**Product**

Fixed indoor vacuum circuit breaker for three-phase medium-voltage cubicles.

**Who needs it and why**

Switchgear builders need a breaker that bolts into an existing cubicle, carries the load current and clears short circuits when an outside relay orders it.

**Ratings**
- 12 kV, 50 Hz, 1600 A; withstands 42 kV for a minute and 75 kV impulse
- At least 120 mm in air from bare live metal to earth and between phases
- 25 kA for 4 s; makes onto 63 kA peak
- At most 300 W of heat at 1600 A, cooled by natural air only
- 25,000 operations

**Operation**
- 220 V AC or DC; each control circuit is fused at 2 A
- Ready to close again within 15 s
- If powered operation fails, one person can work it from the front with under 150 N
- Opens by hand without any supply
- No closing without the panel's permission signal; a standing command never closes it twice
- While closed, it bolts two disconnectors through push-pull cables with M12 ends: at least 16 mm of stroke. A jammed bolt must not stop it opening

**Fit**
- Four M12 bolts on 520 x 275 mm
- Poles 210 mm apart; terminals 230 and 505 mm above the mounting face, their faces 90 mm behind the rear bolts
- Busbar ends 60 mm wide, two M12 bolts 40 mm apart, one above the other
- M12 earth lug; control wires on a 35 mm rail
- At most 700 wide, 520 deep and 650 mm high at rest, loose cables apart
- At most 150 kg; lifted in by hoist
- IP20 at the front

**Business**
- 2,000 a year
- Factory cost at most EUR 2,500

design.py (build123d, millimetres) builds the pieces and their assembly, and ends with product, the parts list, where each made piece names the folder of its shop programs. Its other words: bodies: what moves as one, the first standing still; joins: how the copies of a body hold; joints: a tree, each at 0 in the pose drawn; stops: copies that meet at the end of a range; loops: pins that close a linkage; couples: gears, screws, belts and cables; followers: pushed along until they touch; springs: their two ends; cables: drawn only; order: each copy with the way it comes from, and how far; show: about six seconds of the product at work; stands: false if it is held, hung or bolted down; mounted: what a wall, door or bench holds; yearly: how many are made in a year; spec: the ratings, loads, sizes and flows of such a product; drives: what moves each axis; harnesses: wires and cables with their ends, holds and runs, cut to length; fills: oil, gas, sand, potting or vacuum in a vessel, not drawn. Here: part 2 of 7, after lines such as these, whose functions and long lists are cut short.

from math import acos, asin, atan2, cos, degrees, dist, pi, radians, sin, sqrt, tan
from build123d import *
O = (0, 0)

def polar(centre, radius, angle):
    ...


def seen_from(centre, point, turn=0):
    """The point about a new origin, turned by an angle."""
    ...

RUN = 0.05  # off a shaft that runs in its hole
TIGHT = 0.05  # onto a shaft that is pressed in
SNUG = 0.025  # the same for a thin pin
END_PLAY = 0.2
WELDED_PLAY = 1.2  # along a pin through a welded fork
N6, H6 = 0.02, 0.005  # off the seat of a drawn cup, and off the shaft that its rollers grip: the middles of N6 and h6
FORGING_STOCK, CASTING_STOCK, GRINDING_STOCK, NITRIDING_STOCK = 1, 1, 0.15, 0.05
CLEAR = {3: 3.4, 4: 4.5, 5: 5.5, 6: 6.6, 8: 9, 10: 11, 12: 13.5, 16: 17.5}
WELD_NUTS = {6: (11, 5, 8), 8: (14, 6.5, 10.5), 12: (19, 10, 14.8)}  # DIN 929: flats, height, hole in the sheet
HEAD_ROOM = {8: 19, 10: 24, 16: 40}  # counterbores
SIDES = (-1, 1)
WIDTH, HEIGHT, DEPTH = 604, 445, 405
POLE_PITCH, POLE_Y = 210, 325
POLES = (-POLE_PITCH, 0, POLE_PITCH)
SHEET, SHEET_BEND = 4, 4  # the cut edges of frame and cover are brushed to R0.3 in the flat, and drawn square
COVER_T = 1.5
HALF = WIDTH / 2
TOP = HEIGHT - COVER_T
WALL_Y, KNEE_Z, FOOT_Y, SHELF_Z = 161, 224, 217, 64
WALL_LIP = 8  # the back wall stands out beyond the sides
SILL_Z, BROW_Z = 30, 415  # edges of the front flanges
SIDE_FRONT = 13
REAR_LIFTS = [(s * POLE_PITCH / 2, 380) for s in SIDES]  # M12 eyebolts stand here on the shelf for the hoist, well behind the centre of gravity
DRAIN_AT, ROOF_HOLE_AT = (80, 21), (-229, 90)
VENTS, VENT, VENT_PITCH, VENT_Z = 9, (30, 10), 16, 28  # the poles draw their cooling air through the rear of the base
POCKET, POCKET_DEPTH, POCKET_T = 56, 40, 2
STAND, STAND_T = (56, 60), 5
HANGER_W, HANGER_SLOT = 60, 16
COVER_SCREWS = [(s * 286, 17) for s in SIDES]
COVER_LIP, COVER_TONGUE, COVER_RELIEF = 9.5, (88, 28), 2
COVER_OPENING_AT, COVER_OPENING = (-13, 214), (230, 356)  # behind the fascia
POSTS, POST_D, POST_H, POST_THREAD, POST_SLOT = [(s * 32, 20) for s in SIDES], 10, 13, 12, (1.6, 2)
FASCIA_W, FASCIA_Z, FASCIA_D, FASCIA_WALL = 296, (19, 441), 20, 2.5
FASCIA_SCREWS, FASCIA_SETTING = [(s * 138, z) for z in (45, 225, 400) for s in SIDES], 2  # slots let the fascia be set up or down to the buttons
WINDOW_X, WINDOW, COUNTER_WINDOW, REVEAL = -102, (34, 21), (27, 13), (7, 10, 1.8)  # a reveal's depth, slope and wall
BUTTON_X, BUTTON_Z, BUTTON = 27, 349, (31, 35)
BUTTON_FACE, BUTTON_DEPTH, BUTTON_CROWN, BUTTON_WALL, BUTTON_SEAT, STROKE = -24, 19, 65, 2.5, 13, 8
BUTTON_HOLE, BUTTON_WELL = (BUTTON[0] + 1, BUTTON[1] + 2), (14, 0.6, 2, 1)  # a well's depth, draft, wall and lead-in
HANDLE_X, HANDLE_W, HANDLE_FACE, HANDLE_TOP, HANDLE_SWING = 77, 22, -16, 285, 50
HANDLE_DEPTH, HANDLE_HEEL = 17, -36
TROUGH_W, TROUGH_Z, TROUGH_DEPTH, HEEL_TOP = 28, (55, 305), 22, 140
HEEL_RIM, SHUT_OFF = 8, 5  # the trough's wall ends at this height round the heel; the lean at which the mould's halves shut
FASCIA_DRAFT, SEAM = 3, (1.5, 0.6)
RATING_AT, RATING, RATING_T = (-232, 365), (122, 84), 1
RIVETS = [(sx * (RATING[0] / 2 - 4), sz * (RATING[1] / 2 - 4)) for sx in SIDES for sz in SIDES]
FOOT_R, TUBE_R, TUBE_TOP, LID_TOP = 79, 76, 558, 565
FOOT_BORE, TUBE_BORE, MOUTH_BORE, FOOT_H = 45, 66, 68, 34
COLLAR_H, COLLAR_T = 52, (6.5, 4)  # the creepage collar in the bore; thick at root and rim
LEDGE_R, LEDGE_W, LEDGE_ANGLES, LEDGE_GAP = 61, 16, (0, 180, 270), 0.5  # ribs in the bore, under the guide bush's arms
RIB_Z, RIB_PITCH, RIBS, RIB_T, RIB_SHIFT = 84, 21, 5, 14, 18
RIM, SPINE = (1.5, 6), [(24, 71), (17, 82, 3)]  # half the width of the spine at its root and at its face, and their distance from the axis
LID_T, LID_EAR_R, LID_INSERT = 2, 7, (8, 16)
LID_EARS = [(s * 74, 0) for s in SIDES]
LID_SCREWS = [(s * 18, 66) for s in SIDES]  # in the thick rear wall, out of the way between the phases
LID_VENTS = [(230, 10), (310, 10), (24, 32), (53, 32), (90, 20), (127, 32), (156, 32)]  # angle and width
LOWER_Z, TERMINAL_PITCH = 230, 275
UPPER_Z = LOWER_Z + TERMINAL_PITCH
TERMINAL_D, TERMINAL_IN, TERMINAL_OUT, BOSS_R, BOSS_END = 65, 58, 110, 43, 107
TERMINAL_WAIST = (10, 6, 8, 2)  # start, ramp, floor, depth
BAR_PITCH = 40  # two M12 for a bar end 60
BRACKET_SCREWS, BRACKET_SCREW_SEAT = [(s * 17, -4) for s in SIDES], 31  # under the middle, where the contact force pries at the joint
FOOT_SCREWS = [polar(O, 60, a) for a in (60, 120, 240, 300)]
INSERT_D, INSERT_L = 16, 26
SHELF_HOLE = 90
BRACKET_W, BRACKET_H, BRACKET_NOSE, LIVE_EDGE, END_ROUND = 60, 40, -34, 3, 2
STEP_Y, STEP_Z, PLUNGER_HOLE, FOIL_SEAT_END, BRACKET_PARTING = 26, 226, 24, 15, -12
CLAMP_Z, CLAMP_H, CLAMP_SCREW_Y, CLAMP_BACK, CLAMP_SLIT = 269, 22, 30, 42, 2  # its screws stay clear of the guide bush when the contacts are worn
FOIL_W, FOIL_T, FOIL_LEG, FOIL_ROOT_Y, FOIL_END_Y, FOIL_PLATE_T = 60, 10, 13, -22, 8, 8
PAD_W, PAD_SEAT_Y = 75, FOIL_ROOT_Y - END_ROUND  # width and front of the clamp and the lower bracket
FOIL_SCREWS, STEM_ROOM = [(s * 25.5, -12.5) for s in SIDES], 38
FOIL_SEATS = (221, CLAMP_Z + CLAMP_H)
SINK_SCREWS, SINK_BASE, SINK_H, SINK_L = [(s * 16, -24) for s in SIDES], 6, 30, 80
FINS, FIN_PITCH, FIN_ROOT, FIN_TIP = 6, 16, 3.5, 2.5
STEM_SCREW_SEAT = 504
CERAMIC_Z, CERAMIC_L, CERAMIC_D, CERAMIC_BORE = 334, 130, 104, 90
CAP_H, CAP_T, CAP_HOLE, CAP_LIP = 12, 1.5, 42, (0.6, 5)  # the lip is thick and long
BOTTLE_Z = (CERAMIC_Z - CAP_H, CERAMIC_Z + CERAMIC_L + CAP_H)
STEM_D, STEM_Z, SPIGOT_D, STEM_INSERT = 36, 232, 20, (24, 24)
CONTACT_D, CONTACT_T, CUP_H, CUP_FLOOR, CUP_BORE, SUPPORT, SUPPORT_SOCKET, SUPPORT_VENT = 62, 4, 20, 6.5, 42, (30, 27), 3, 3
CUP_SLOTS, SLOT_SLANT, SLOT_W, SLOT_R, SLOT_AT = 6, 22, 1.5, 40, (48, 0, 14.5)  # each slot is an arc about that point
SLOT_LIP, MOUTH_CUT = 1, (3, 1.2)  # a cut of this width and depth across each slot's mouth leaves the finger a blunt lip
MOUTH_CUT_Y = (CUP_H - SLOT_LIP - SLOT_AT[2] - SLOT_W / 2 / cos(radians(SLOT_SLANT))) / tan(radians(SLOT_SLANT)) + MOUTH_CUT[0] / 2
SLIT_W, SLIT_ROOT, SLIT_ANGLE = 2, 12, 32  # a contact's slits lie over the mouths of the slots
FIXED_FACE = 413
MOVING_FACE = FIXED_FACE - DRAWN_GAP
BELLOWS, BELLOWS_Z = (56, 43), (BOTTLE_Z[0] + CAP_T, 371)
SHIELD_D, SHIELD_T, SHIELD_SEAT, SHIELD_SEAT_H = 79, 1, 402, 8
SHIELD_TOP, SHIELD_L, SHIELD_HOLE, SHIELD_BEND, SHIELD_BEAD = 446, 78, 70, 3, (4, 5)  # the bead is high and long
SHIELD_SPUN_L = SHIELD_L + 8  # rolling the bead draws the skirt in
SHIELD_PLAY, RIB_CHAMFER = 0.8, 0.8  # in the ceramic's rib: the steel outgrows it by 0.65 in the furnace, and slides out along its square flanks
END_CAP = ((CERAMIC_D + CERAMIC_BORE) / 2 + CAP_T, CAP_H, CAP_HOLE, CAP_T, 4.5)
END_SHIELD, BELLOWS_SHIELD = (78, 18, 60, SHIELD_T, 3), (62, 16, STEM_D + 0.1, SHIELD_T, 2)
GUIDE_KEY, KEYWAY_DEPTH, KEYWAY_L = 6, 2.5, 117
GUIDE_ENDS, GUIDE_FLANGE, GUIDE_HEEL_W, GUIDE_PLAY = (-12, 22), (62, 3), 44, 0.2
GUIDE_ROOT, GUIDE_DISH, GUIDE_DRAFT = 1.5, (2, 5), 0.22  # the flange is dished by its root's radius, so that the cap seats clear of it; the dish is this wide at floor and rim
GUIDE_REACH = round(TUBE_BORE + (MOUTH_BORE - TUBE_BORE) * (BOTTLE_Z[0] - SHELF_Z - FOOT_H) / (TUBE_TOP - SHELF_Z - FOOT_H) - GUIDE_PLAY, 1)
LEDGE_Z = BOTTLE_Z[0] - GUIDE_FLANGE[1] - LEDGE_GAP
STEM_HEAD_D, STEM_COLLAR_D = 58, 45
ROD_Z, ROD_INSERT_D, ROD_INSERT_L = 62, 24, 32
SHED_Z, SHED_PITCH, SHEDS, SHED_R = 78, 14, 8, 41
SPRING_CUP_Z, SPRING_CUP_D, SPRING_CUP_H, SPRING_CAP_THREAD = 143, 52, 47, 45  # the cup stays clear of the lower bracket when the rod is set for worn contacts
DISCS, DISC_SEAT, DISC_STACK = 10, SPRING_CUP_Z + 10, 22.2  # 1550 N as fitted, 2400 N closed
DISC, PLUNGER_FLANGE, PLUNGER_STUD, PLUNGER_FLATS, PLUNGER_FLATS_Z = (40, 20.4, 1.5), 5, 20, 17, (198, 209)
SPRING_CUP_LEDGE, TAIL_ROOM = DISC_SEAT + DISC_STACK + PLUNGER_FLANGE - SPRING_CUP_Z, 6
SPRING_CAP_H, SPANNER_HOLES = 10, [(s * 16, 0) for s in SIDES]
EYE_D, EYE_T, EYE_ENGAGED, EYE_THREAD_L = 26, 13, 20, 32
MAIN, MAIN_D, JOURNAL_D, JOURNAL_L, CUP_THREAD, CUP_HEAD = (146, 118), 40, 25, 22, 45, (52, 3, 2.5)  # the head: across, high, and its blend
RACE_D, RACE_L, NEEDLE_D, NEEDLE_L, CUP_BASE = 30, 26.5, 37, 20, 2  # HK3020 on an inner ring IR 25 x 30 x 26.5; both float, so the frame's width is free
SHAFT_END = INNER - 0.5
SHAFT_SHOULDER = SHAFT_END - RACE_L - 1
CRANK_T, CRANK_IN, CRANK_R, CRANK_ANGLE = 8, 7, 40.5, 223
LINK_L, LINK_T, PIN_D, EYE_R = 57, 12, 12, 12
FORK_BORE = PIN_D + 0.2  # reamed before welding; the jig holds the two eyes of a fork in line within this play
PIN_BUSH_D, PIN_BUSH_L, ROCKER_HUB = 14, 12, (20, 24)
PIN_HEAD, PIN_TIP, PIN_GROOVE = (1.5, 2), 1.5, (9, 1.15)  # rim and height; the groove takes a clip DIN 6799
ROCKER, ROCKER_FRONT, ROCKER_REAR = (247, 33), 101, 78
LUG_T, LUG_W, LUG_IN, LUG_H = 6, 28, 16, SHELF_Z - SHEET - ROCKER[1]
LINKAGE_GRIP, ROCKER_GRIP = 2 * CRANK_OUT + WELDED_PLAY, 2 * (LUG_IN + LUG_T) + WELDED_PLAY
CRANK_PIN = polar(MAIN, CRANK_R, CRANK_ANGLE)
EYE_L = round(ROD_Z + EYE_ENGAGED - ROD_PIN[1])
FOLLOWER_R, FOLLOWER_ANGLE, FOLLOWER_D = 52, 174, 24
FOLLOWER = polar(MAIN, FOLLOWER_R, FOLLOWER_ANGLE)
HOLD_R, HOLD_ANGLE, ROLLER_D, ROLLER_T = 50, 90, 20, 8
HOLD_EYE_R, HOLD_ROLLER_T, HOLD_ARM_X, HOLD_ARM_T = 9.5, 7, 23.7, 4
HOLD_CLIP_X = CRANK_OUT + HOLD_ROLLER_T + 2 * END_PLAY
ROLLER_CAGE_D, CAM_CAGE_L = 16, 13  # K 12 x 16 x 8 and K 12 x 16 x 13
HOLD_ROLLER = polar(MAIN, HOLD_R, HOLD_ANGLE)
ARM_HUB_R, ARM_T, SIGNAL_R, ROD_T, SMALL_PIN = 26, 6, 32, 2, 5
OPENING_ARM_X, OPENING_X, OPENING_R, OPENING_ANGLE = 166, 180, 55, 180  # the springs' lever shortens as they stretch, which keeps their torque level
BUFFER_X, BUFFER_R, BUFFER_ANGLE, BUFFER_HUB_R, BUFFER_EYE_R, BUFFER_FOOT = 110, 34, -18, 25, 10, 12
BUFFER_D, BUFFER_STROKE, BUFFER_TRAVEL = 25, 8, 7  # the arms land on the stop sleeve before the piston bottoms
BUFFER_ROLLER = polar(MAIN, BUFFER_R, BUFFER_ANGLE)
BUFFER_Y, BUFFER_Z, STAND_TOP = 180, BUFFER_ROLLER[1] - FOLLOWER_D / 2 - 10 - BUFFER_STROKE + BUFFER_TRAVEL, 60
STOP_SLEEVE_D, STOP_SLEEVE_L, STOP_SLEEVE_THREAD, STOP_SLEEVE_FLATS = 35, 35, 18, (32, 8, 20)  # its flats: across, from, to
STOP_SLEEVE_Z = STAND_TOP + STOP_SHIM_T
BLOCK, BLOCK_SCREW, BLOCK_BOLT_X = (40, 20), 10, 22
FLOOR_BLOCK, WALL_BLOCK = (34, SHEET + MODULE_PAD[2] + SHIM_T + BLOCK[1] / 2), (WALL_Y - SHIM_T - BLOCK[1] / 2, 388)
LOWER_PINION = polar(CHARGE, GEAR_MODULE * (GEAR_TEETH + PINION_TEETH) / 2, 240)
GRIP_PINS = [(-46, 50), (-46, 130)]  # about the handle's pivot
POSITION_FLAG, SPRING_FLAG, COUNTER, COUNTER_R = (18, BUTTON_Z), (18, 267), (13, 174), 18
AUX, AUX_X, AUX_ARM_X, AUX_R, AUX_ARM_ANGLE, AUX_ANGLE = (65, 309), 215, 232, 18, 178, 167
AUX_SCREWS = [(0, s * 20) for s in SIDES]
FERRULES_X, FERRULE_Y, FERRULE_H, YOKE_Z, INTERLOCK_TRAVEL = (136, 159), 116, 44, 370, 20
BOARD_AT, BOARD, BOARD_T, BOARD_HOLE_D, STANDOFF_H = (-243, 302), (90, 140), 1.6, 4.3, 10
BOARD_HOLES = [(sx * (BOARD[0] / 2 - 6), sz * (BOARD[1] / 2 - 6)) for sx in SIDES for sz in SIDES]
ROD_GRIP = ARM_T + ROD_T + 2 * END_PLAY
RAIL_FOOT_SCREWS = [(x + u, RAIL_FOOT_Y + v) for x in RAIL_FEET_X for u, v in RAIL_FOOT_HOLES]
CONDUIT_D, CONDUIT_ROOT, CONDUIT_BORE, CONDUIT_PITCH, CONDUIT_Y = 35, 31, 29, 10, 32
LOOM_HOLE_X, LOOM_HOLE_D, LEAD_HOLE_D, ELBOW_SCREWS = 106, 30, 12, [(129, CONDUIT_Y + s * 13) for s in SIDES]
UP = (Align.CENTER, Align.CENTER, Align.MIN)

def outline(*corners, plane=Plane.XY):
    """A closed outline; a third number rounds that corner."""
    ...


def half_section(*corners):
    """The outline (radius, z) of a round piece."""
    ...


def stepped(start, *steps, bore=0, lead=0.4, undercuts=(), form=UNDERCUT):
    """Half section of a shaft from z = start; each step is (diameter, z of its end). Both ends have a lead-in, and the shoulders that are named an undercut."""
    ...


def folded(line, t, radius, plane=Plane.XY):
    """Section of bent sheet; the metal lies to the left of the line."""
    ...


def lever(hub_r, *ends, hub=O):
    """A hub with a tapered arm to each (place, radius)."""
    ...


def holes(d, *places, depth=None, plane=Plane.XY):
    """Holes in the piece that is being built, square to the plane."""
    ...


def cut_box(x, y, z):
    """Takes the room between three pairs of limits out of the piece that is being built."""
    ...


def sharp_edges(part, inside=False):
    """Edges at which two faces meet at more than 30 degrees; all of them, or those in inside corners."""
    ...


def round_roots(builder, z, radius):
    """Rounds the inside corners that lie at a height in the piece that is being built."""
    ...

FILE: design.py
def make_hook_pocket():
    """It takes the lifting hook, and keeps fingers from the drive and the board."""
    line, relief = [(0, POCKET_DEPTH), O, (POCKET, 0)], 2 * POCKET_T + 1
    with BuildPart() as pocket:
        extrude(folded(line, POCKET_T, POCKET_T, Plane.XZ.offset(-POCKET)), POCKET - relief)
        extrude(folded(line, POCKET_T, POCKET_T, Plane.YZ.offset(relief)), POCKET - relief)
    return pocket.part


def make_back_wall():
    line = [(WALL_Y, TOP), (WALL_Y, KNEE_Z), (FOOT_Y, SHELF_Z - SHEET), (DEPTH - SHEET, SHELF_Z - SHEET), (DEPTH - SHEET, 0)]
    with BuildPart() as wall:
        extrude(folded(line, SHEET, SHEET_BEND, Plane.YZ), HALF + WALL_LIP, both=True)
        for s in SIDES:  # the shelf is flush with the sides
            cut_box((s * HALF, s * (HALF + WALL_LIP)), (FOOT_Y + 7, DEPTH - 9), (0, SHELF_Z))
        holes(SHELF_HOLE, *[(x, POLE_Y) for x in POLES])
        holes(WELD_NUTS[12][2], *REAR_LIFTS)
        holes(CLEAR[10], *[(x + u, POLE_Y + v) for x in POLES for u, v in FOOT_SCREWS])
        holes(CLEAR[10], *[(s * BLOCK_BOLT_X, WALL_BLOCK[1]) for s in SIDES], plane=Plane.XZ)
        holes(4, *[(BOARD_AT[0] + u, BOARD_AT[1] + v) for u, v in BOARD_HOLES], plane=Plane.XZ)
        with BuildSketch(Plane.XZ.offset(-DEPTH)), Locations(*[(x, VENT_Z) for x in POLES]), GridLocations(VENT_PITCH, 0, VENTS, 1):
            SlotOverall(*VENT, rotation=90)
        extrude(amount=SHEET, mode=Mode.SUBTRACT)
    return wall.part


def make_top_plate():
    with BuildPart() as plate:
        extrude(folded([(WALL_Y, 0), (COVER_T, 0), (COVER_T, BROW_Z - TOP)], SHEET, SHEET_BEND, Plane.YZ), HALF, both=True)
        holes(WELD_NUTS[6][2], *POSTS)
        holes(LOOM_HOLE_D, (LOOM_HOLE_X, CONDUIT_Y))
        holes(4, *ELBOW_SCREWS, *RAIL_FOOT_SCREWS)
        holes(10, ROOF_HOLE_AT)
        holes(12.5, *[(x, FERRULE_Y) for x in FERRULES_X])
    return plate.part


def make_lug():
    with BuildPart() as lug:
        with BuildSketch():
            Circle(LUG_W / 2)
            Rectangle(LUG_H, LUG_W, align=(Align.MIN, Align.CENTER))
        extrude(amount=LUG_T)
        holes(FORK_BORE, O)
    return lug.part


def make_switch_hanger():
    half, reach = HANGER_W / 2, TOP - SHEET - AUX[1]
    with BuildPart() as hanger:
        extrude(outline((-half, -half, 6), (half, -half, 6), (half, reach), (-half, reach)), SHEET)
        holes(HANGER_SLOT, O)
        cut_box((-half, 0), (-HANGER_SLOT / 2, HANGER_SLOT / 2), (0, SHEET))
        holes(CLEAR[5], *AUX_SCREWS)
    return hanger.part


def make_buffer_stand():
    half, high = STAND[0] / 2, STAND_TOP - SHEET
    with BuildPart() as stand:
        extrude(folded([(half, 0), (half, high), (-half, high), (-half, 0)], STAND_T, STAND_T, Plane.XZ), STAND[1] / 2, both=True)
        holes(BUFFER_D, O)
    return stand.part


# ================================================================ cover
def make_front_cover():
    t, low, high = COVER_T, SILL_Z + 0.5, BROW_Z - 0.5
    tongue, reach, flange = COVER_TONGUE[0] / 2, COVER_TONGUE[1], SIDE_FRONT - 0.5
    with BuildPart() as cover:
        extrude(folded([(reach, HEIGHT), (0, HEIGHT), (0, 1)], t, t, Plane.YZ), HALF, both=True)
        for s in SIDES:
            cut_box((s * tongue, s * HALF), (COVER_LIP, reach), (TOP, HEIGHT))
            cut_box((s * (HALF - 3 * t), s * HALF), (0, t), (low - COVER_RELIEF, high + COVER_RELIEF))
        extrude(folded([(-HALF, flange), (-HALF, 0), (HALF, 0), (HALF, flange)], t, t, Plane.XY.offset(low)), high - low)
        with BuildSketch(Plane.XZ), Locations(COVER_OPENING_AT):
            RectangleRounded(*COVER_OPENING, 6)
        extrude(amount=-t, mode=Mode.SUBTRACT)
        holes(CLEAR[8], *COVER_SCREWS, plane=Plane.XZ)
        with BuildSketch(Plane.XZ), Locations(*FASCIA_SCREWS):
            SlotCenterToCenter(2 * FASCIA_SETTING, 3.8, rotation=90)
        extrude(amount=-t, mode=Mode.SUBTRACT)
        holes(3.3, *[(RATING_AT[0] + u, RATING_AT[1] + v) for u, v in RIVETS], plane=Plane.XZ)
        with BuildSketch(Plane.XY.offset(TOP)):  # the tongue slides under the heads of the post screws
            for x, y in POSTS:
                SlotCenterPoint((x, reach), (x, y), CLEAR[6])
        extrude(amount=t, mode=Mode.SUBTRACT)
    return cover.part


def fascia_pan(inset):
    """The fascia's outside, or the room within it."""
    with BuildPart() as pan:
        with BuildSketch(), Locations((0, sum(FASCIA_Z) / 2)):
            RectangleRounded(FASCIA_W - 2 * inset, FASCIA_Z[1] - FASCIA_Z[0] - 2 * inset, 5 - inset)
        extrude(amount=FASCIA_D - inset, taper=FASCIA_DRAFT)
        fillet(pan.edges().group_by(Axis.Z)[-1], 1 if inset else 2)
    return pan.part


def fascia_trough(wall):
    """The room in which the handle lies, or the wall round it."""
    with BuildPart() as trough:
        with BuildSketch(Plane.XY.offset(FASCIA_D - wall)), Locations((HANDLE_X, sum(TROUGH_Z) / 2)):
            SlotOverall(TROUGH_Z[1] - TROUGH_Z[0] + 2 * wall, TROUGH_W + 2 * wall, rotation=90)
        extrude(amount=-TROUGH_DEPTH, taper=1)
    return trough.part


def heel_opening():
    """The handle's heel swings through here. Its end leans, so that the mould's halves shut without rubbing."""
    under, foot = FASCIA_D - TROUGH_DEPTH - FASCIA_WALL, TROUGH_Z[0] - 2 * FASCIA_WALL
    lean = (HEEL_RIM - under) * tan(radians(SHUT_OFF))
    with BuildPart() as opening:
        extrude(outline((foot, under), (HEEL_TOP + lean, under), (HEEL_TOP, HEEL_RIM), (foot, HEEL_RIM), plane=Plane.YZ.offset(HANDLE_X)), TROUGH_W, both=True)
    return opening.part


def fascia_windows(wall):
    """The windows over the flags and the counter, or the reveals round them."""
    with BuildPart() as windows:
        with BuildSketch(Plane.XY.offset(FASCIA_D)):
            for z, (wide, high) in ((POSITION_FLAG[1], WINDOW), (SPRING_FLAG[1], WINDOW), (COUNTER[1], COUNTER_WINDOW)):
                with Locations((WINDOW_X, z)):
                    RectangleRounded(wide + 2 * wall, high + 2 * wall, 2 + wall)
        extrude(amount=-REVEAL[0], taper=REVEAL[1])
    return windows.part


def button_wells(wall):
    """The room in which the buttons slide, or the collars round it. A pressed button stays 8 deep in its collar, which keeps it from twisting."""
    deep, draft, _, lead = BUTTON_WELL
    with BuildPart() as wells:
        with BuildSketch(Plane.XY.offset(FASCIA_D)), Locations(*[(s * BUTTON_X, BUTTON_Z) for s in SIDES]):
            RectangleRounded(*(size + 2 * wall for size in BUTTON_HOLE), 2 + wall)
        if wall:
            extrude(amount=-deep, taper=draft)
        else:  # the mouth flares, and finds the button as the cover goes on
            extrude(amount=2 * lead - deep, taper=-draft)
            extrude(wells.faces().group_by(Axis.Z)[0], 2 * lead, taper=-degrees(atan2(1, 2)))
    return wells.part


def make_fascia():
    """Lies face up, with the product's z along y."""
    w, deep, under = FASCIA_WALL, FASCIA_D, FASCIA_D - TROUGH_DEPTH - FASCIA_WALL
    brow, sill, foot, strip, strip_top, field, margin, edge = 386, 47, 28, (-123, -81), 368, 47, 110, 144
    seams = [((-edge, edge), (brow, brow)), ((strip[0], margin), (foot, foot)), (strip, (sill, sill)), (strip, (strip_top, strip_top)), ((-field, field), (sill, sill)),
             *(((x, x), (foot, brow)) for x in (strip[0], margin)), *(((x, x), (sill, brow)) for x in (strip[1], -field, field))]
    with BuildPart() as fascia:
        add(fascia_pan(0))
        add(fascia_pan(w), mode=Mode.SUBTRACT)
        add(fascia_trough(w))
        add(fascia_trough(0), mode=Mode.SUBTRACT)
        add(heel_opening(), mode=Mode.SUBTRACT)
        cut_box([HANDLE_X + s * (HANDLE_W + 1) / 2 for s in SIDES], (HEEL_TOP, HANDLE_TOP + 1), (under, 0))  # the cover goes on over the handle
        add(fascia_windows(REVEAL[2]))
        add(fascia_windows(0), mode=Mode.SUBTRACT)
        add(button_wells(BUTTON_WELL[2]))
        add(button_wells(0), mode=Mode.SUBTRACT)
        for x, z in seams:
            cut_box(*[(low - SEAM[0] / 2, high + SEAM[0] / 2) for low, high in (x, z)], (deep - SEAM[1], deep))
        with Locations(*FASCIA_SCREWS):
            Cone(3.2, 3.4, deep - w, align=UP)
            Cone(1.5, 1.33, deep - w, align=UP, mode=Mode.SUBTRACT)
        for floor in (w, SEAM[1], TROUGH_DEPTH):
            round_roots(fascia, deep - floor, 0.5)
    return fascia.part


def make_rating_plate():
    with BuildPart() as plate:
        with BuildSketch():
            RectangleRounded(*RATING, 2)
        extrude(amount=RATING_T)
        holes(3.3, *RIVETS)
    return plate.part


def make_post_screw():
    wide, deep = POST_SLOT
    with BuildPart() as screw:
        revolve(stepped(-POST_THREAD, (6, -2), (4.6, 0), (POST_D, POST_H), lead=0.7), Axis.Z)
        cut_box((-POST_D, POST_D), (-wide / 2, wide / 2), (POST_H - deep, POST_H))
    return screw.part


def button_cap(inset):
    """The button's outside, or the room within it. Its face is crowned from top to bottom."""
    with BuildPart() as cap:
        with BuildSketch():
            RectangleRounded(BUTTON[0] - 2 * inset, BUTTON[1] - 2 * inset, 2 - inset / 2)
        extrude(amount=BUTTON_DEPTH + 1, taper=0.6)
        with Locations((0, 0, BUTTON_DEPTH - BUTTON_CROWN)):
            Cylinder(BUTTON_CROWN - inset, BUTTON[0] + 2, rotation=(0, 90, 0), mode=Mode.INTERSECT)
        fillet(cap.faces().sort_by(Axis.Z)[-1].edges(), 0.5 if inset else 1)
    return cap.part


def make_button(drilled=True):
    """Lies face up; the stem is pressed into the boss, whose cored hole is drilled parallel."""
    with BuildPart() as button:
        add(button_cap(0))
        add(button_cap(BUTTON_WALL), mode=Mode.SUBTRACT)
        Cone(5.4, 5.55, BUTTON_DEPTH - BUTTON_WALL / 2, align=UP)
        fillet([edge for edge in sharp_edges(button.part) if (edge @ 0).Z > BUTTON_SEAT], 0.6)
        Cone(3.9, 3.75, floor := BUTTON_DEPTH - BUTTON_WALL - 0.1, align=UP, mode=Mode.SUBTRACT)
        round_roots(button, floor, 0.8)
        if drilled:
            holes(8, O, depth=BUTTON_SEAT)
    return button.part


def handle_side(wall=0):
    """The handle seen from the side, about its pivot, or the room in it. The heel is an arc round the pivot."""
    reach, top = LOWER_PINION[0] - HANDLE_FACE, HANDLE_TOP - LOWER_PINION[1]
    front, back, low = wall - reach, HANDLE_DEPTH - reach, HANDLE_HEEL + wall
    heel = polar(O, front, degrees(asin((low + 0.08) / front)))
    rear = [(back, top - 3)] if wall else [(4 - reach, top), (back, top - 26)]
    with BuildSketch() as side:
        with BuildLine():
            Polyline((front, 0), (front, rear[0][1] - 0.3), *rear, (back, low), heel)
            RadiusArc(heel, (front, 0), -front)
        make_face()
    return side.sketch


def handle_slab(middle, wide):
    """A slice of the handle that narrows toward the front by the draft."""
    front = HANDLE_FACE - LOWER_PINION[0]
    half = [(front, wide / 2 - 0.2), (front + HANDLE_DEPTH, wide / 2)]
    with BuildPart() as slab:
        extrude(outline(*[(x, middle + s * z) for s in SIDES for x, z in half[::s]], plane=Plane.XZ), HANDLE_TOP, both=True)
    return slab.part


def handle_room():
    """The arm's slot and a core-out on each side."""
    with BuildPart() as room:
        add([handle_slab(0, ARM_T + 0.4), *(handle_slab(s * 6.9, 3.4) for s in SIDES)])
        extrude(handle_side(3), HANDLE_W, both=True, mode=Mode.INTERSECT)
        mouth = room.edges().group_by(Axis.X)[-1]
        fillet([edge for edge in sharp_edges(room.part) if edge not in mouth], 0.8)
    return room.part


def make_handle(pins=GRIP_PINS):
    with BuildPart() as handle:
        extrude(handle_side(), HANDLE_W, both=True)
        add(handle_slab(0, HANDLE_W), mode=Mode.INTERSECT)
        add(handle_room(), mode=Mode.SUBTRACT)
        for at in pins:
            holes(4, at)
    return handle.part


# ================================================================ poles
# where the metal parts stand in the tube's mould
TERMINAL_SEATS = [Location((0, TERMINAL_IN, z - SHELF_Z), (-90, 0, 0)) for z in (LOWER_Z, UPPER_Z)]
FOOT_SEATS = [Pos(*at) for at in FOOT_SCREWS]
LID_SEATS = [Location((*at, TUBE_TOP - SHELF_Z), (180, 0, 0)) for at in LID_SCREWS]


def terminal_section():
    """A waist without sharp edges keys the terminal in the resin."""
    r, length, (start, ramp, floor, deep) = TERMINAL_D / 2, TERMINAL_OUT - TERMINAL_IN, TERMINAL_WAIST
    return half_section((0, 0), (r, 0), (r, start), (r - deep, start + ramp), (r - deep, start + ramp + floor), (r, start + 2 * ramp + floor), (r, length), (0, length))


def insert_section(d, length):
    """The groove keys an insert in the resin; its buried edge is broken."""
    r, neck, groove, edge = d / 2, round(0.8 * d) / 2, min(5, d / 2 - 1), d / 16
    return half_section((0, 0), (r, 0), (r, length - 2 * groove), (neck, length - 2 * groove), (neck, length - groove), (r, length - groove), (r, length - edge), (r - edge, length), (0, length))


def pole_bore():
    """It widens toward the mouth, and is flat at the rear, where the brackets seat. An upright collar, which the core draws off, gives 240 of creepage from the lower terminal to the shelf."""
    high, rim, inside, (root, tip) = TUBE_TOP - SHELF_Z, FOOT_H + COLLAR_H, FOOT_BORE + 1, COLLAR_T
    with BuildPart() as bore:
        revolve(half_section((0, 0), (FOOT_BORE, 0), (inside, rim, 1.8), (inside + tip, rim, 1.8), (FOOT_BORE + root, FOOT_H, 3), (TUBE_BORE, FOOT_H, 3), (MOUTH_BORE, high), (0, high)), Axis.Z)
        cut_box((-TUBE_R, TUBE_R), (TERMINAL_IN, TUBE_R), (0, high))
        with Locations(*[Location(polar(O, LEDGE_R, angle), angle) for angle in LEDGE_ANGLES]):
            Box(TUBE_R - LEDGE_R, LEDGE_W, LEDGE_Z - SHELF_Z, align=(Align.MIN, Align.CENTER, Align.MIN), mode=Mode.SUBTRACT)
    return bore.part


def make_pole_tube():
    high, levels = TUBE_TOP - SHELF_Z, (LOWER_Z - SHELF_Z, UPPER_Z - SHELF_Z)
    rim, under_rim, rib = TUBE_R + RIM[0], high - RIM[1], FOOT_R - RIM[0]
    with BuildPart() as tube:
        revolve(half_section((0, 0), (FOOT_R, 0), (TUBE_R, under_rim - 1), (rim, under_rim), (rim, high), (0, high)), Axis.Z)
        extrude(outline(*[(s * x, -y, *radius) for s in SIDES for x, y, *radius in SPINE[::s]]), under_rim - 2)
        for z in (RIB_Z - SHELF_Z + k * RIB_PITCH for k in range(RIBS)):  # they lengthen the creepage under the lower terminal
            section = half_section((0, -RIB_T / 2 - 1.5), (rib, -RIB_T / 2, 6.5), (rib, RIB_T / 2, 6.5), (0, RIB_T / 2 + 1.5))
            revolve(Pos(0, RIB_SHIFT, z) * Rot(0, 0, -90) * section, Axis((0, RIB_SHIFT, 0), (0, 0, 1)))
        for z in levels:
            revolve(outline((0, 0), (BOSS_R + 2, 0), (BOSS_R, BOSS_END, 4), (0, BOSS_END), plane=Plane.XY.offset(z)), Axis((0, 0, z), (0, 1, 0)))
        for at in LID_EARS:
            revolve(Pos(*at, high) * half_section((0, 0), (LID_EAR_R, 0), (LID_EAR_R, -LID_INSERT[1] - 6, 4), (0, -LID_INSERT[1] - 6)), Axis((*at, 0), (0, 0, 1)))
        add(pole_bore(), mode=Mode.SUBTRACT)
        for section, places in ((terminal_section(), TERMINAL_SEATS), (insert_section(INSERT_D, INSERT_L), FOOT_SEATS), (insert_section(*LID_INSERT), LID_SEATS)):
            for place in places:
                revolve(place * section, Axis.Z.located(place), mode=Mode.SUBTRACT)
    return tube.part


def make_pole_lid():
    high, under, skirt = LID_TOP - TUBE_TOP, LID_TOP - TUBE_TOP - LID_T, TUBE_R - 4
    with BuildPart() as lid:
        revolve(half_section((skirt + 1, high), (skirt + 1, under), (skirt + 0.1, under, 0.5), (skirt, 0), (skirt - 1.2, 0), (skirt - 1.3, under, 0.5), (skirt - 2, under), (skirt - 2, high)), Axis.Z)
        for angle, wide in LID_VENTS:
            with Locations(Location(polar(O, skirt, angle), angle)):
                Box(12, wide, under, align=UP, mode=Mode.SUBTRACT)
        with BuildSketch(Plane.XY.offset(under)):
            Circle(TUBE_R + 2)
            with Locations(*LID_EARS):
                Circle(LID_EAR_R)
        extrude(amount=LID_T)
        with Locations(*LID_SCREWS):
            Cone(4.5, 4.6, under, align=UP)
        with Locations(*[(*at, high) for at in LID_SCREWS]):
            CounterSinkHole(CLEAR[4] / 2, 4.5, counter_sink_angle=90)  # ISO 10642 M4
    return lid.part


def make_insert(d, length, screw, depth):
    with BuildPart() as insert:
        revolve(insert_section(d, length), Axis.Z)
        holes(screw, O, depth=depth)
    return insert.part


def make_terminal():
    length = TERMINAL_OUT - TERMINAL_IN
    with BuildPart() as terminal:
        revolve(terminal_section(), Axis.Z)
        fillet(terminal.edges().filter_by(GeomType.CIRCLE).group_by(Axis.Z)[-1], 2)
        with Locations(*[(u, -v, length) for u, v in BRACKET_SCREWS]):
            CounterBoreHole(CLEAR[10] / 2, HEAD_ROOM[10] / 2, length - BRACKET_SCREW_SEAT)
        holes(12, *[(0, s * BAR_PITCH / 2, length) for s in SIDES], depth=26)
    return terminal.part


def make_foot_insert():
    return make_insert(INSERT_D, INSERT_L, 10, 20)


def make_lid_insert():
    return make_insert(*LID_INSERT, 4, 12.5)


def bar_section(wide, high):
    with BuildSketch() as section:
        RectangleRounded(wide, high, LIVE_EDGE)
    return section.sketch


def copper_bar(wide, high, front, rear, free_ends=1):
    """A length of round-edged bar along y; its free ends are rounded against corona."""
    with BuildPart() as bar:
        extrude(Plane.XZ.offset(-rear) * bar_section(wide, high), rear - front)
        for end in (0, -1)[:free_ends]:
            fillet(bar.edges().group_by(Axis.Y)[end], END_ROUND)
    return bar.part


def make_upper_bracket():
    top = BRACKET_H / 2
    with BuildPart() as bracket:
        add(copper_bar(BRACKET_W, BRACKET_H, BRACKET_NOSE, TERMINAL_IN))
        with Locations((0, 0, top)):
            CounterBoreHole(CLEAR[16] / 2, HEAD_ROOM[16] / 2, UPPER_Z + top - STEM_SCREW_SEAT)
        holes(6, *[(*at, top) for at in SINK_SCREWS], depth=14)
        holes(10, *BRACKET_SCREWS, depth=22, plane=Plane.XZ.offset(-TERMINAL_IN))
    return bracket.part

def lower_bracket_forging():
    """It has stock on the foil's seat and on the rear face."""
    half, floor, rear = BRACKET_H / 2, STEP_Z - LOWER_Z + FORGING_STOCK, TERMINAL_IN + 3
    side = [(PAD_W / 2, PAD_SEAT_Y, 6), (PAD_W / 2, FOIL_END_Y, 20), (BRACKET_W / 2, rear, 6)]
    with BuildPart() as forging:
        for face in (-half, half):
            with BuildSketch(Plane.XY.offset(BRACKET_PARTING)):
                add(outline(*[(s * x, y, radius) for s in SIDES for x, y, radius in side[::s]]))
            extrude(amount=face - BRACKET_PARTING, taper=3)
        step = outline((-TUBE_R, floor), (STEP_Y, floor, 6), (STEP_Y + 2, half, 5), (TUBE_R, half), (TUBE_R, BRACKET_H), (-TUBE_R, BRACKET_H), plane=Plane.YZ)
        extrude(step, BRACKET_W, both=True, mode=Mode.SUBTRACT)
        fillet([edge for edge in sharp_edges(forging.part) if abs(edge.center().Z - BRACKET_PARTING) > 1], LIVE_EDGE)
    return forging.part


def make_lower_bracket():
    half, step = BRACKET_H / 2, STEP_Z - LOWER_Z
    with BuildPart() as bracket:
        add(lower_bracket_forging())
        cut_box((-BRACKET_W, BRACKET_W), (-TUBE_R, FOIL_SEAT_END), (step, half))
        cut_box((-BRACKET_W, BRACKET_W), (TERMINAL_IN, TUBE_R), (-BRACKET_H, BRACKET_H))
        holes(PLUNGER_HOLE, O)
        with Locations(*[Location((*at, -half), (180, 0, 0)) for at in FOIL_SCREWS]):
            CounterBoreHole(CLEAR[8] / 2, HEAD_ROOM[8] / 2, FOIL_SEATS[0] - LOWER_Z + half)
        holes(10, *BRACKET_SCREWS, depth=22, plane=Plane.XZ.offset(-TERMINAL_IN))
    return bracket.part


def make_stem_clamp():
    half, screw = PAD_W / 2, (CLAMP_SCREW_Y, CLAMP_H / 2)
    with BuildPart() as clamp:
        add(Pos(0, 0, CLAMP_H / 2) * copper_bar(PAD_W, CLAMP_H, PAD_SEAT_Y, CLAMP_BACK, 2))
        holes(STEM_D, O)
        cut_box((-CLAMP_SLIT / 2, CLAMP_SLIT / 2), (0, CLAMP_BACK), (0, CLAMP_H))
        holes(CLEAR[8], *FOIL_SCREWS)
        holes(10, screw, plane=Plane.YZ)
        holes(CLEAR[10], screw, depth=half, plane=Plane.YZ.offset(half))
    return clamp.part


def make_foil_link():  # a U of 200 foils of 0.05, whose free legs take the stroke
    high = CLAMP_Z - STEP_Z
    with BuildPart() as link:
        with BuildSketch(Plane.YZ), Locations((FOIL_ROOT_Y, high / 2)):
            SlotCenterToCenter(2 * FOIL_LEG, high)
            SlotCenterToCenter(2 * FOIL_LEG, high - 2 * FOIL_T, mode=Mode.SUBTRACT)
        extrude(amount=FOIL_W / 2, both=True)
        split(bisect_by=Plane.XZ.offset(-FOIL_ROOT_Y))
    return link.part


def pad_outline(front=(), rear=()):
    """A fork round the stem; its corners may be rounded."""
    side = [(PAD_W / 2, FOIL_ROOT_Y, *front), (PAD_W / 2, FOIL_END_Y, *rear), (STEM_ROOM / 2, FOIL_END_Y, *rear), (STEM_ROOM / 2, 0)]
    with BuildSketch() as sketch:
        add(outline(*[(s * x, *rest) for s in SIDES for x, *rest in side[::s]]))
        Circle(STEM_ROOM / 2, mode=Mode.SUBTRACT)
    return sketch.sketch


def make_foil_pad():  # an end of the link, where the foils are press-welded into one block
    with BuildPart() as pad:
        extrude(pad_outline(rear=[LIVE_EDGE]), FOIL_T)
        holes(CLEAR[8], *FOIL_SCREWS)
    return pad.part


def make_foil_plate():
    with BuildPart() as plate:
        extrude(pad_outline([LIVE_EDGE], [LIVE_EDGE]), FOIL_PLATE_T)
        holes(8, *FOIL_SCREWS)
    return plate.part


def sink_section():
    """Tapered fins with round tips and roots."""
    corners = [corner for x in ((k - (FINS - 1) / 2) * FIN_PITCH for k in range(FINS))
               for corner in ((x - FIN_ROOT / 2, SINK_BASE, 1), (x - FIN_TIP / 2, SINK_H, 1.2), (x + FIN_TIP / 2, SINK_H, 1.2), (x + FIN_ROOT / 2, SINK_BASE, 1))]
    return outline((corners[0][0], 0, 2), *corners[1:-1], (corners[-1][0], 0, 2), plane=Plane.XZ)


def make_heat_sink():
    with BuildPart() as sink:
        extrude(sink_section(), SINK_L / 2, both=True)
        holes(CLEAR[6], *SINK_SCREWS)
    return sink.part


# ---------------------------------------------------------------- vacuum interrupter
def make_ceramic_envelope(stock=0):
    """The rib inside carries the vapour shield. As fired, it and the ends have stock."""
    inner, outer, rib = CERAMIC_BORE / 2, CERAMIC_D / 2, (SHIELD_D + SHIELD_PLAY) / 2
    low, high = (SHIELD_SEAT - CERAMIC_Z + s * SHIELD_SEAT_H / 2 for s in SIDES)
    with BuildPart() as envelope:
        revolve(half_section((inner, -stock), (outer - 0.5 - stock, -stock), (outer, 0.5), (outer, CERAMIC_L - 0.5), (outer - 0.5 - stock, CERAMIC_L + stock), (inner, CERAMIC_L + stock),
                             (inner, high, 1.5), (rib + RIB_CHAMFER, high), (rib - stock, high - RIB_CHAMFER - stock),
                             (rib - stock, low + RIB_CHAMFER + stock), (rib + RIB_CHAMFER, low), (inner, low, 1.5)), Axis.Z)
    return envelope.part


def make_drawn_cup(outside, high, hole, t, radius):
    with BuildPart() as cup:
        revolve(folded([(hole / 2, 0), (outside / 2, 0), (outside / 2, high)], t, radius, Plane.XZ), Axis.Z)
    return cup.part


def make_end_cap():
    """Its rim is turned to a thin lip, which yields as the braze cools and so spares the ceramic."""
    r, (thick, long) = END_CAP[0] / 2, CAP_LIP
    lip, root = r - CAP_T + thick, CAP_H - long
    with BuildPart() as cap:
        add(make_drawn_cup(*END_CAP))
        revolve(half_section((lip, CAP_H), (lip, root), (r, root - r + lip), (r, CAP_H)), Axis.Z, mode=Mode.SUBTRACT)
    return cap.part


def make_end_shield():
    return make_drawn_cup(*END_SHIELD)


def shield_wall(inset, beaded):
    """Corners of the vapour shield's outside, or of its inside, from its turned-in end."""
    r, (high, long), slant = SHIELD_D / 2 - inset, SHIELD_BEAD, inset * tan(radians(22.5))
    over, under = (SHIELD_TOP - SHIELD_SEAT + s * (SHIELD_SEAT_H / 2 + inset) for s in SIDES)
    crest, hollow, end = 2 * SHIELD_T - inset, SHIELD_T + inset, under + long - inset - slant
    shoulder = [(r + high, over, crest), (r, over, hollow)]
    bead = [(r, under, hollow), (r + high, under, crest), (r + high, end, crest), (r, end + high, hollow)]
    return [(SHIELD_HOLE / 2, inset), (r + high, inset, SHIELD_BEND + SHIELD_T - inset), *shoulder, *bead * beaded, (r, SHIELD_L if beaded else SHIELD_SPUN_L)]


def make_vapour_shield(beaded=True):
    """Its shoulder lies on the ceramic's rib, and a bead is rolled out under the rib once it is in."""
    with BuildPart() as shield:
        revolve(half_section(*shield_wall(0, beaded), *shield_wall(SHIELD_T, beaded)[::-1]), Axis.Z)
    return shield.part


def make_bellows_shield():
    return make_drawn_cup(*BELLOWS_SHIELD)


def make_bellows():
    """Brazed between the lower cap and the shield on the moving stem."""
    return make_ring(*BELLOWS, BELLOWS_Z[1] - BELLOWS_Z[0])


def make_contact_cup(slots=CUP_SLOTS):
    """Slanted slots overlap, so that all the current goes round: the field along the arc is 5.8 mT/kA on the axis, and 2.5 at a radius of 25."""
    with BuildPart() as cup:
        Cylinder(CONTACT_D / 2, CUP_H, align=UP)
        with Locations((0, 0, CUP_H)):
            CounterBoreHole(SPIGOT_D / 2, CUP_BORE / 2, CUP_H - CUP_FLOOR)
            Hole((SUPPORT[0] + 0.1) / 2, CUP_H - CUP_FLOOR + SUPPORT_SOCKET)
        if slots:
            with PolarLocations(0, slots), Locations(Location(SLOT_AT, (SLOT_SLANT, 0, 0))):
                Cylinder(SLOT_R, SLOT_W, mode=Mode.SUBTRACT)
            with PolarLocations(0, slots), Locations((0, MOUTH_CUT_Y, CUP_H)):
                Box(CONTACT_D / 2, *MOUTH_CUT, align=(Align.MIN, Align.CENTER, Align.MAX), mode=Mode.SUBTRACT)
    return cup.part


def make_contact_support():
    """A cross hole lets the room inside it be pumped out."""
    with BuildPart() as support:
        add(make_ring(*SUPPORT, CUP_H - CUP_FLOOR + SUPPORT_SOCKET))
        holes(SUPPORT_VENT, (0, (CUP_H - CUP_FLOOR) / 2), depth=SUPPORT[0] / 4, plane=Plane.XZ.offset(SUPPORT[0] / 2))
    return support.part


def make_contact():
    """Its slits break the eddy currents, and keep it from bridging the cup's slots."""
    with BuildPart() as contact:
        revolve(half_section((0, 0), (CONTACT_D / 2, 0), (CONTACT_D / 2, CONTACT_T, 2.5), (0, CONTACT_T)), Axis.Z)
        with BuildSketch(), PolarLocations(CONTACT_D / 2, CUP_SLOTS, SLIT_ANGLE):
            SlotOverall(CONTACT_D - 2 * SLIT_ROOT, SLIT_W)
        extrude(amount=CONTACT_T, mode=Mode.SUBTRACT)
    return contact.part


def make_moving_stem():
    seat, collar = MOVING_FACE - CONTACT_T - CUP_H - STEM_Z, BELLOWS_Z[1] + SHIELD_T - STEM_Z
    with BuildPart() as stem:
        revolve(stepped(0, (STEM_D, collar), (STEM_COLLAR_D, seat), (SPIGOT_D - RUN, seat + CUP_FLOOR)), Axis.Z)
        holes(STEM_INSERT[0], O, depth=STEM_INSERT[1])
        with BuildSketch(Plane.XZ.offset(-STEM_D / 2)):
            SlotOverall(2 * KEYWAY_L, GUIDE_KEY, rotation=90)
        extrude(amount=KEYWAY_DEPTH, mode=Mode.SUBTRACT)
    return stem.part


def make_stem_insert():
    """It carries the plunger's thread and shoulder, since the furnace leaves the copper soft."""
    d, length = STEM_INSERT
    with BuildPart() as insert:
        revolve(stepped(0, (d - RUN, length)), Axis.Z)
        holes(12, O)
    return insert.part


def make_fixed_stem():
    """Its origin is on the upper cap."""
    seat, head = FIXED_FACE + CONTACT_T + CUP_H - BOTTLE_Z[1], UPPER_Z - BRACKET_H / 2 - BOTTLE_Z[1]
    with BuildPart() as stem:
        revolve(stepped(seat - CUP_FLOOR, (SPIGOT_D - RUN, seat), (STEM_D, -3), (CAP_HOLE - RUN, 0), (STEM_HEAD_D, head)), Axis.Z)
        holes(16, (0, 0, head), depth=45)
    return stem.part


def make_guide_bush():
    """Its origin is under the lower cap; the bore is narrowest at the dish's floor. Its arms steady the interrupter in the tube, and its heel lies against the bore's flat."""
    (low, high), (flange, t), bore, outside = GUIDE_ENDS, GUIDE_FLANGE, STEM_D / 2 + 0.15, CAP_HOLE / 2 - 0.1
    root, waist, (floor, rim) = GUIDE_ROOT, Plane.XY.offset(-GUIDE_ROOT), (outside + wide for wide in GUIDE_DISH)
    with BuildPart() as bush:
        revolve(half_section((bore + GUIDE_DRAFT, low), (outside - 0.1, low), (outside, -t - root, root), (floor + 1, -t - root), (rim + 1, -t), (flange / 2, -t), (flange / 2, 0),
                             (rim, 0), (floor, -root), (outside, -root, root), (outside - GUIDE_DRAFT, high), (bore + GUIDE_DRAFT, high), (bore, -root)), Axis.Z)
        with BuildSketch():
            for angle in LEDGE_ANGLES:
                Rectangle(TUBE_R, LEDGE_W, rotation=angle, align=(Align.MIN, Align.CENTER))
            Rectangle(GUIDE_HEEL_W, TERMINAL_IN - GUIDE_PLAY, align=(Align.CENTER, Align.MIN))
            Circle(GUIDE_REACH, mode=Mode.INTERSECT)
            Circle(flange / 2 - t, mode=Mode.SUBTRACT)
        extrude(amount=-t)
        for end in GUIDE_ENDS:  # the key keeps the bellows from twisting
            with BuildSketch(waist), Locations((0, STEM_D / 2 - 0.5)):
                Rectangle(GUIDE_KEY - 0.2, 3)
            extrude(amount=end + root, taper=0.5)
            with BuildSketch(waist), Locations((0, outside - 0.8)):  # the bellows breathes through the groove behind the key
                Rectangle(2.4, 3)
            extrude(amount=end + root, taper=-0.5, mode=Mode.SUBTRACT)
    return bush.part


# ---------------------------------------------------------------- insulating rod
def spring_cup_section():
    r = SPRING_CUP_D / 2
    return half_section((0, 0), (r, 0, 6), (r, 14), (r - 1.5, 14), (r - 1.5, 20), (r, 20), (r, SPRING_CUP_H), (0, SPRING_CUP_H))


def make_insulating_rod():
    cup, neck, shoulder = SPRING_CUP_Z - ROD_Z, 20, 32
    top, corners = cup + SPRING_CUP_H - 5, []
    for z in (SHED_Z - ROD_Z + k * SHED_PITCH for k in range(SHEDS)):
        below, above = (neck if level < cup - 8 else shoulder for level in (z, z + SHED_PITCH))
        tip = SHED_R if above == shoulder else SHED_R - 7
        corners += [(below, z - 3.5), (tip, z - 2, 1.5), (tip, z + 2, 1.5), (above, z + 3.5)]
    with BuildPart() as rod:
        revolve(half_section((0, 0), (neck, 0, 2), *corners, (shoulder, top, 2), (0, top)), Axis.Z)
        revolve(insert_section(ROD_INSERT_D, ROD_INSERT_L), Axis.Z, mode=Mode.SUBTRACT)
        revolve(Pos(0, 0, cup) * spring_cup_section(), Axis.Z, mode=Mode.SUBTRACT)
    return rod.part


def make_rod_insert():
    return make_insert(ROD_INSERT_D, ROD_INSERT_L, 12, 26)


def make_spring_cup():
    """From the bottom: a guide for the plunger's tail, the room for the discs, and the cap's thread over its relief."""
    seat, ledge = DISC_SEAT - SPRING_CUP_Z, SPRING_CUP_LEDGE
    with BuildPart() as cup:
        revolve(spring_cup_section(), Axis.Z)
        room = stepped(seat - TAIL_ROOM, (SPIGOT_D + 1, seat), (DISC[0] + 1, ledge), (SPRING_CAP_THREAD + 0.4, ledge + 3), (SPRING_CAP_THREAD, SPRING_CUP_H), lead=0)
        revolve(room, Axis.Z, mode=Mode.SUBTRACT)
    return cup.part


def make_spring_cap():
    with BuildPart() as cap:
        revolve(stepped(0, (SPRING_CAP_THREAD, SPRING_CAP_H), bore=SPIGOT_D, lead=1), Axis.Z)
        holes(4, *[(*at, SPRING_CAP_H) for at in SPANNER_HOLES], depth=5)
    return cap.part


def make_spring_plunger():
    shoulder = STEM_Z - DISC_SEAT
    with BuildPart() as plunger:
        revolve(stepped(-1, (SPIGOT_D - RUN, DISC_STACK), (DISC[0], DISC_STACK + PLUNGER_FLANGE), (SPIGOT_D - RUN, shoulder), (9.5, shoulder + 4), (12, shoulder + PLUNGER_STUD), lead=1), Axis.Z)
        for s in SIDES:  # spanner flats
            cut_box((-SPIGOT_D, SPIGOT_D), (s * PLUNGER_FLATS / 2, s * SPIGOT_D), [z - DISC_SEAT for z in PLUNGER_FLATS_Z])
    return plunger.part


def make_rod_eye():
    """An eye bolt after DIN 444: a ball with two flats on an M12 shank."""
    r = EYE_D / 2
    neck = polar(O, r, degrees(acos(6 / r)))
    with BuildPart() as eye:
        with BuildSketch(Plane.XZ):
            with BuildLine():
                ThreePointArc((0, -r), (r, 0), neck)
                Polyline(neck, (6, EYE_L - 1.2), (4.8, EYE_L), (0, EYE_L), (0, -r))
            make_face()
        revolve(axis=Axis.Z)
        for s in SIDES:
            cut_box((s * EYE_T / 2, s * EYE_D), (-r, r), (-r, r))
        holes(PIN_D, O, plane=Plane.YZ)
    return eye.part


def make_disc_springs():
    """Ten discs in series."""
    each, rim, bore, t = DISC_STACK / DISCS, DISC[0] / 2, DISC[1] / 2, DISC[2]
    inner = [(bore, k * each + s * t) if k % 2 else (rim - 0.1, k * each + s * 0.01) for k in range(DISCS + 1) for s in SIDES]
    outer = [(bore + 0.1, k * each + s * 0.01) if k % 2 else (rim, k * each + s * t) for k in range(DISCS + 1) for s in SIDES]
    with BuildPart() as stack:
        revolve(half_section((rim, 0), *outer[1:-1], (rim, DISC_STACK), *inner[-2:0:-1]), Axis.Z)
    return stack.part


# ================================================================ main shaft and pole linkage
def make_main_shaft():
    with BuildPart() as shaft:
        revolve(stepped(-SHAFT_END, (JOURNAL_D + SNUG, -SHAFT_SHOULDER), (MAIN_D, SHAFT_SHOULDER), (JOURNAL_D + SNUG, SHAFT_END), lead=1), Axis.Z)
    return shaft.part


def make_arm(thickness, *eyes):
    """An arm for the main shaft; each eye is (place, radius, hole)."""
    with BuildPart() as arm:
        extrude(lever(ARM_HUB_R, *[eye[:2] for eye in eyes]), thickness)
        holes(MAIN_D + 0.3, O)
        for at, _, d in eyes:
            holes(d, at)
    return arm.part


def make_pole_crank():
    return make_arm(CRANK_T, ((CRANK_R, 0), EYE_R, FORK_BORE))


def make_centre_crank():
    return make_arm(CRANK_T, (seen_from(MAIN, CRANK_PIN), EYE_R, FORK_BORE), (seen_from(MAIN, FOLLOWER), 11, FORK_BORE), (seen_from(MAIN, HOLD_ROLLER), HOLD_EYE_R, FORK_BORE))


def make_hold_arm():
    """With the centre crank it makes a fork for the latch roller."""
    return make_arm(HOLD_ARM_T, ((HOLD_R, 0), HOLD_EYE_R, FORK_BORE))


def make_spring_arm():
    return make_arm(ARM_T, ((OPENING_R, 0), EYE_R, FORK_BORE))


def make_buffer_arm():
    """Its sole is level when the breaker is open, and lands on the stop sleeve."""
    eye, sole = seen_from(MAIN, BUFFER_ROLLER), STOP_SLEEVE_Z + STOP_SLEEVE_L - MAIN[1]
    heel, toe = BUFFER_Y - STOP_SLEEVE_D / 2 - MAIN[0], eye[0] + BUFFER_FOOT / 2
    with BuildPart() as arm:
        with BuildSketch():
            add(lever(BUFFER_HUB_R, (eye, BUFFER_EYE_R)))
            add(outline(eye, (heel, sole), (toe, sole, 1), (toe, eye[1])))
            with BuildSketch(mode=Mode.SUBTRACT):
                add(outline((0, sole), (toe, sole), (toe, 2 * sole), (0, 2 * sole)))
                Circle(BUFFER_HUB_R, mode=Mode.SUBTRACT)
        extrude(amount=CRANK_T)
        holes(MAIN_D + 0.3, O)
        holes(FORK_BORE, eye)
    return arm.part


def make_stop_sleeve():
    """It locks the buffer in its stand, and is the main shaft's solid stop when open."""
    flats, *span = STOP_SLEEVE_FLATS
    with BuildPart() as sleeve:
        revolve(stepped(0, (STOP_SLEEVE_D, STOP_SLEEVE_L), bore=BUFFER_D), Axis.Z)
        holes(BUFFER_D + 0.4, (0, 0, STOP_SLEEVE_L), depth=STOP_SLEEVE_L - STOP_SLEEVE_THREAD)
        for s in SIDES:  # spanner flats
            cut_box((-STOP_SLEEVE_D, STOP_SLEEVE_D), (s * flats / 2, s * STOP_SLEEVE_D), span)
    return sleeve.part


def make_shaft_collar():
    """Two of them locate the main shaft between the module's saddles."""
    return make_arm(ARM_T)


def make_signal_arm():
    return make_arm(ARM_T, ((SIGNAL_R, 0), 7, SMALL_PIN))


def make_bearing_cup():
    """Its closed end shows on the side plate."""
    length, bore, shank, (head, high, blend) = SHEET + JOURNAL_L + END_PLAY, (NEEDLE_D - N6) / 2, CUP_THREAD / 2, CUP_HEAD
    with BuildPart() as cup:
        revolve(half_section((0, -length), (shank - 1, -length), (shank, 1 - length), (shank, 0), (head / 2, 0), (head / 2, high, blend), (0, high)), Axis.Z)
        revolve(half_section((0, -length), (bore + 0.3, -length), (bore, 1.2 - length), (bore, -CUP_BASE), (0, -CUP_BASE)), Axis.Z, mode=Mode.SUBTRACT)
    return cup.part


def make_pole_link():
    with BuildPart() as link:
        extrude(lever(EYE_R + 1, ((LINK_L, 0), EYE_R + 1)), LINK_T)
        holes(PIN_BUSH_D, O, (LINK_L, 0))
    return link.part


def make_rocker_plate():
    with BuildPart() as plate:
        extrude(lever(18, ((-ROCKER_FRONT, 0), EYE_R), ((ROCKER_REAR, 0), EYE_R + 1)), CRANK_T)
        holes(PIN_D, (-ROCKER_FRONT, 0))
        holes(ROCKER_HUB[0], O)
        extrude(rocker_slot(), CRANK_T, mode=Mode.SUBTRACT)
    return plate.part


def rocker_slot():
    """It lets the rod rise straight."""
    with BuildSketch() as slot, Locations((ROCKER_REAR, 0)):
        SlotCenterToCenter(1.2, PIN_D)
    return slot.sketch


def make_rocker_hub():
    end, (seat, collar) = LUG_IN - WELDED_PLAY / 2, ROCKER_HUB
    with BuildPart() as hub:
        revolve(stepped(-end, (seat + TIGHT, -CRANK_IN), (collar, CRANK_IN), (seat + TIGHT, end), bore=PIN_BUSH_D), Axis.Z)
    return hub.part


def make_headed_pin(d, grip, groove, groove_w, undercuts=()):
    with BuildPart() as pin:
        revolve(stepped(-PIN_HEAD[1], (d + 2 * PIN_HEAD[0], 0), (d - RUN, grip), (groove, grip + groove_w), (d - RUN, grip + groove_w + PIN_TIP), undercuts=undercuts), Axis.Z)
    return pin.part


def make_linkage_pin():
    return make_headed_pin(PIN_D, LINKAGE_GRIP, *PIN_GROOVE, undercuts=[0])


def make_rocker_pin():
    return make_headed_pin(PIN_D, ROCKER_GRIP, *PIN_GROOVE, undercuts=[0])


def make_rod_pin():
    return make_headed_pin(SMALL_PIN, ROD_GRIP, 4, 0.75)


def make_hold_pin():
    """It has no head, since the cam passes close by; its clip lies inside the fork."""
    shank, (groove, wide) = PIN_D - RUN, PIN_GROOVE
    with BuildPart() as pin:
        revolve(stepped(CRANK_IN + END_PLAY, (shank, HOLD_CLIP_X), (groove, HOLD_CLIP_X + wide), (shank, HOLD_ARM_X + HOLD_ARM_T)), Axis.Z)
    return pin.part


def make_cam_roller():
    """It runs on needles; a second one meets the buffer."""
    with BuildPart() as roller:
        revolve(stepped(END_PLAY - CRANK_IN, (FOLLOWER_D, CRANK_IN - END_PLAY), bore=ROLLER_CAGE_D), Axis.Z)
    return roller.part
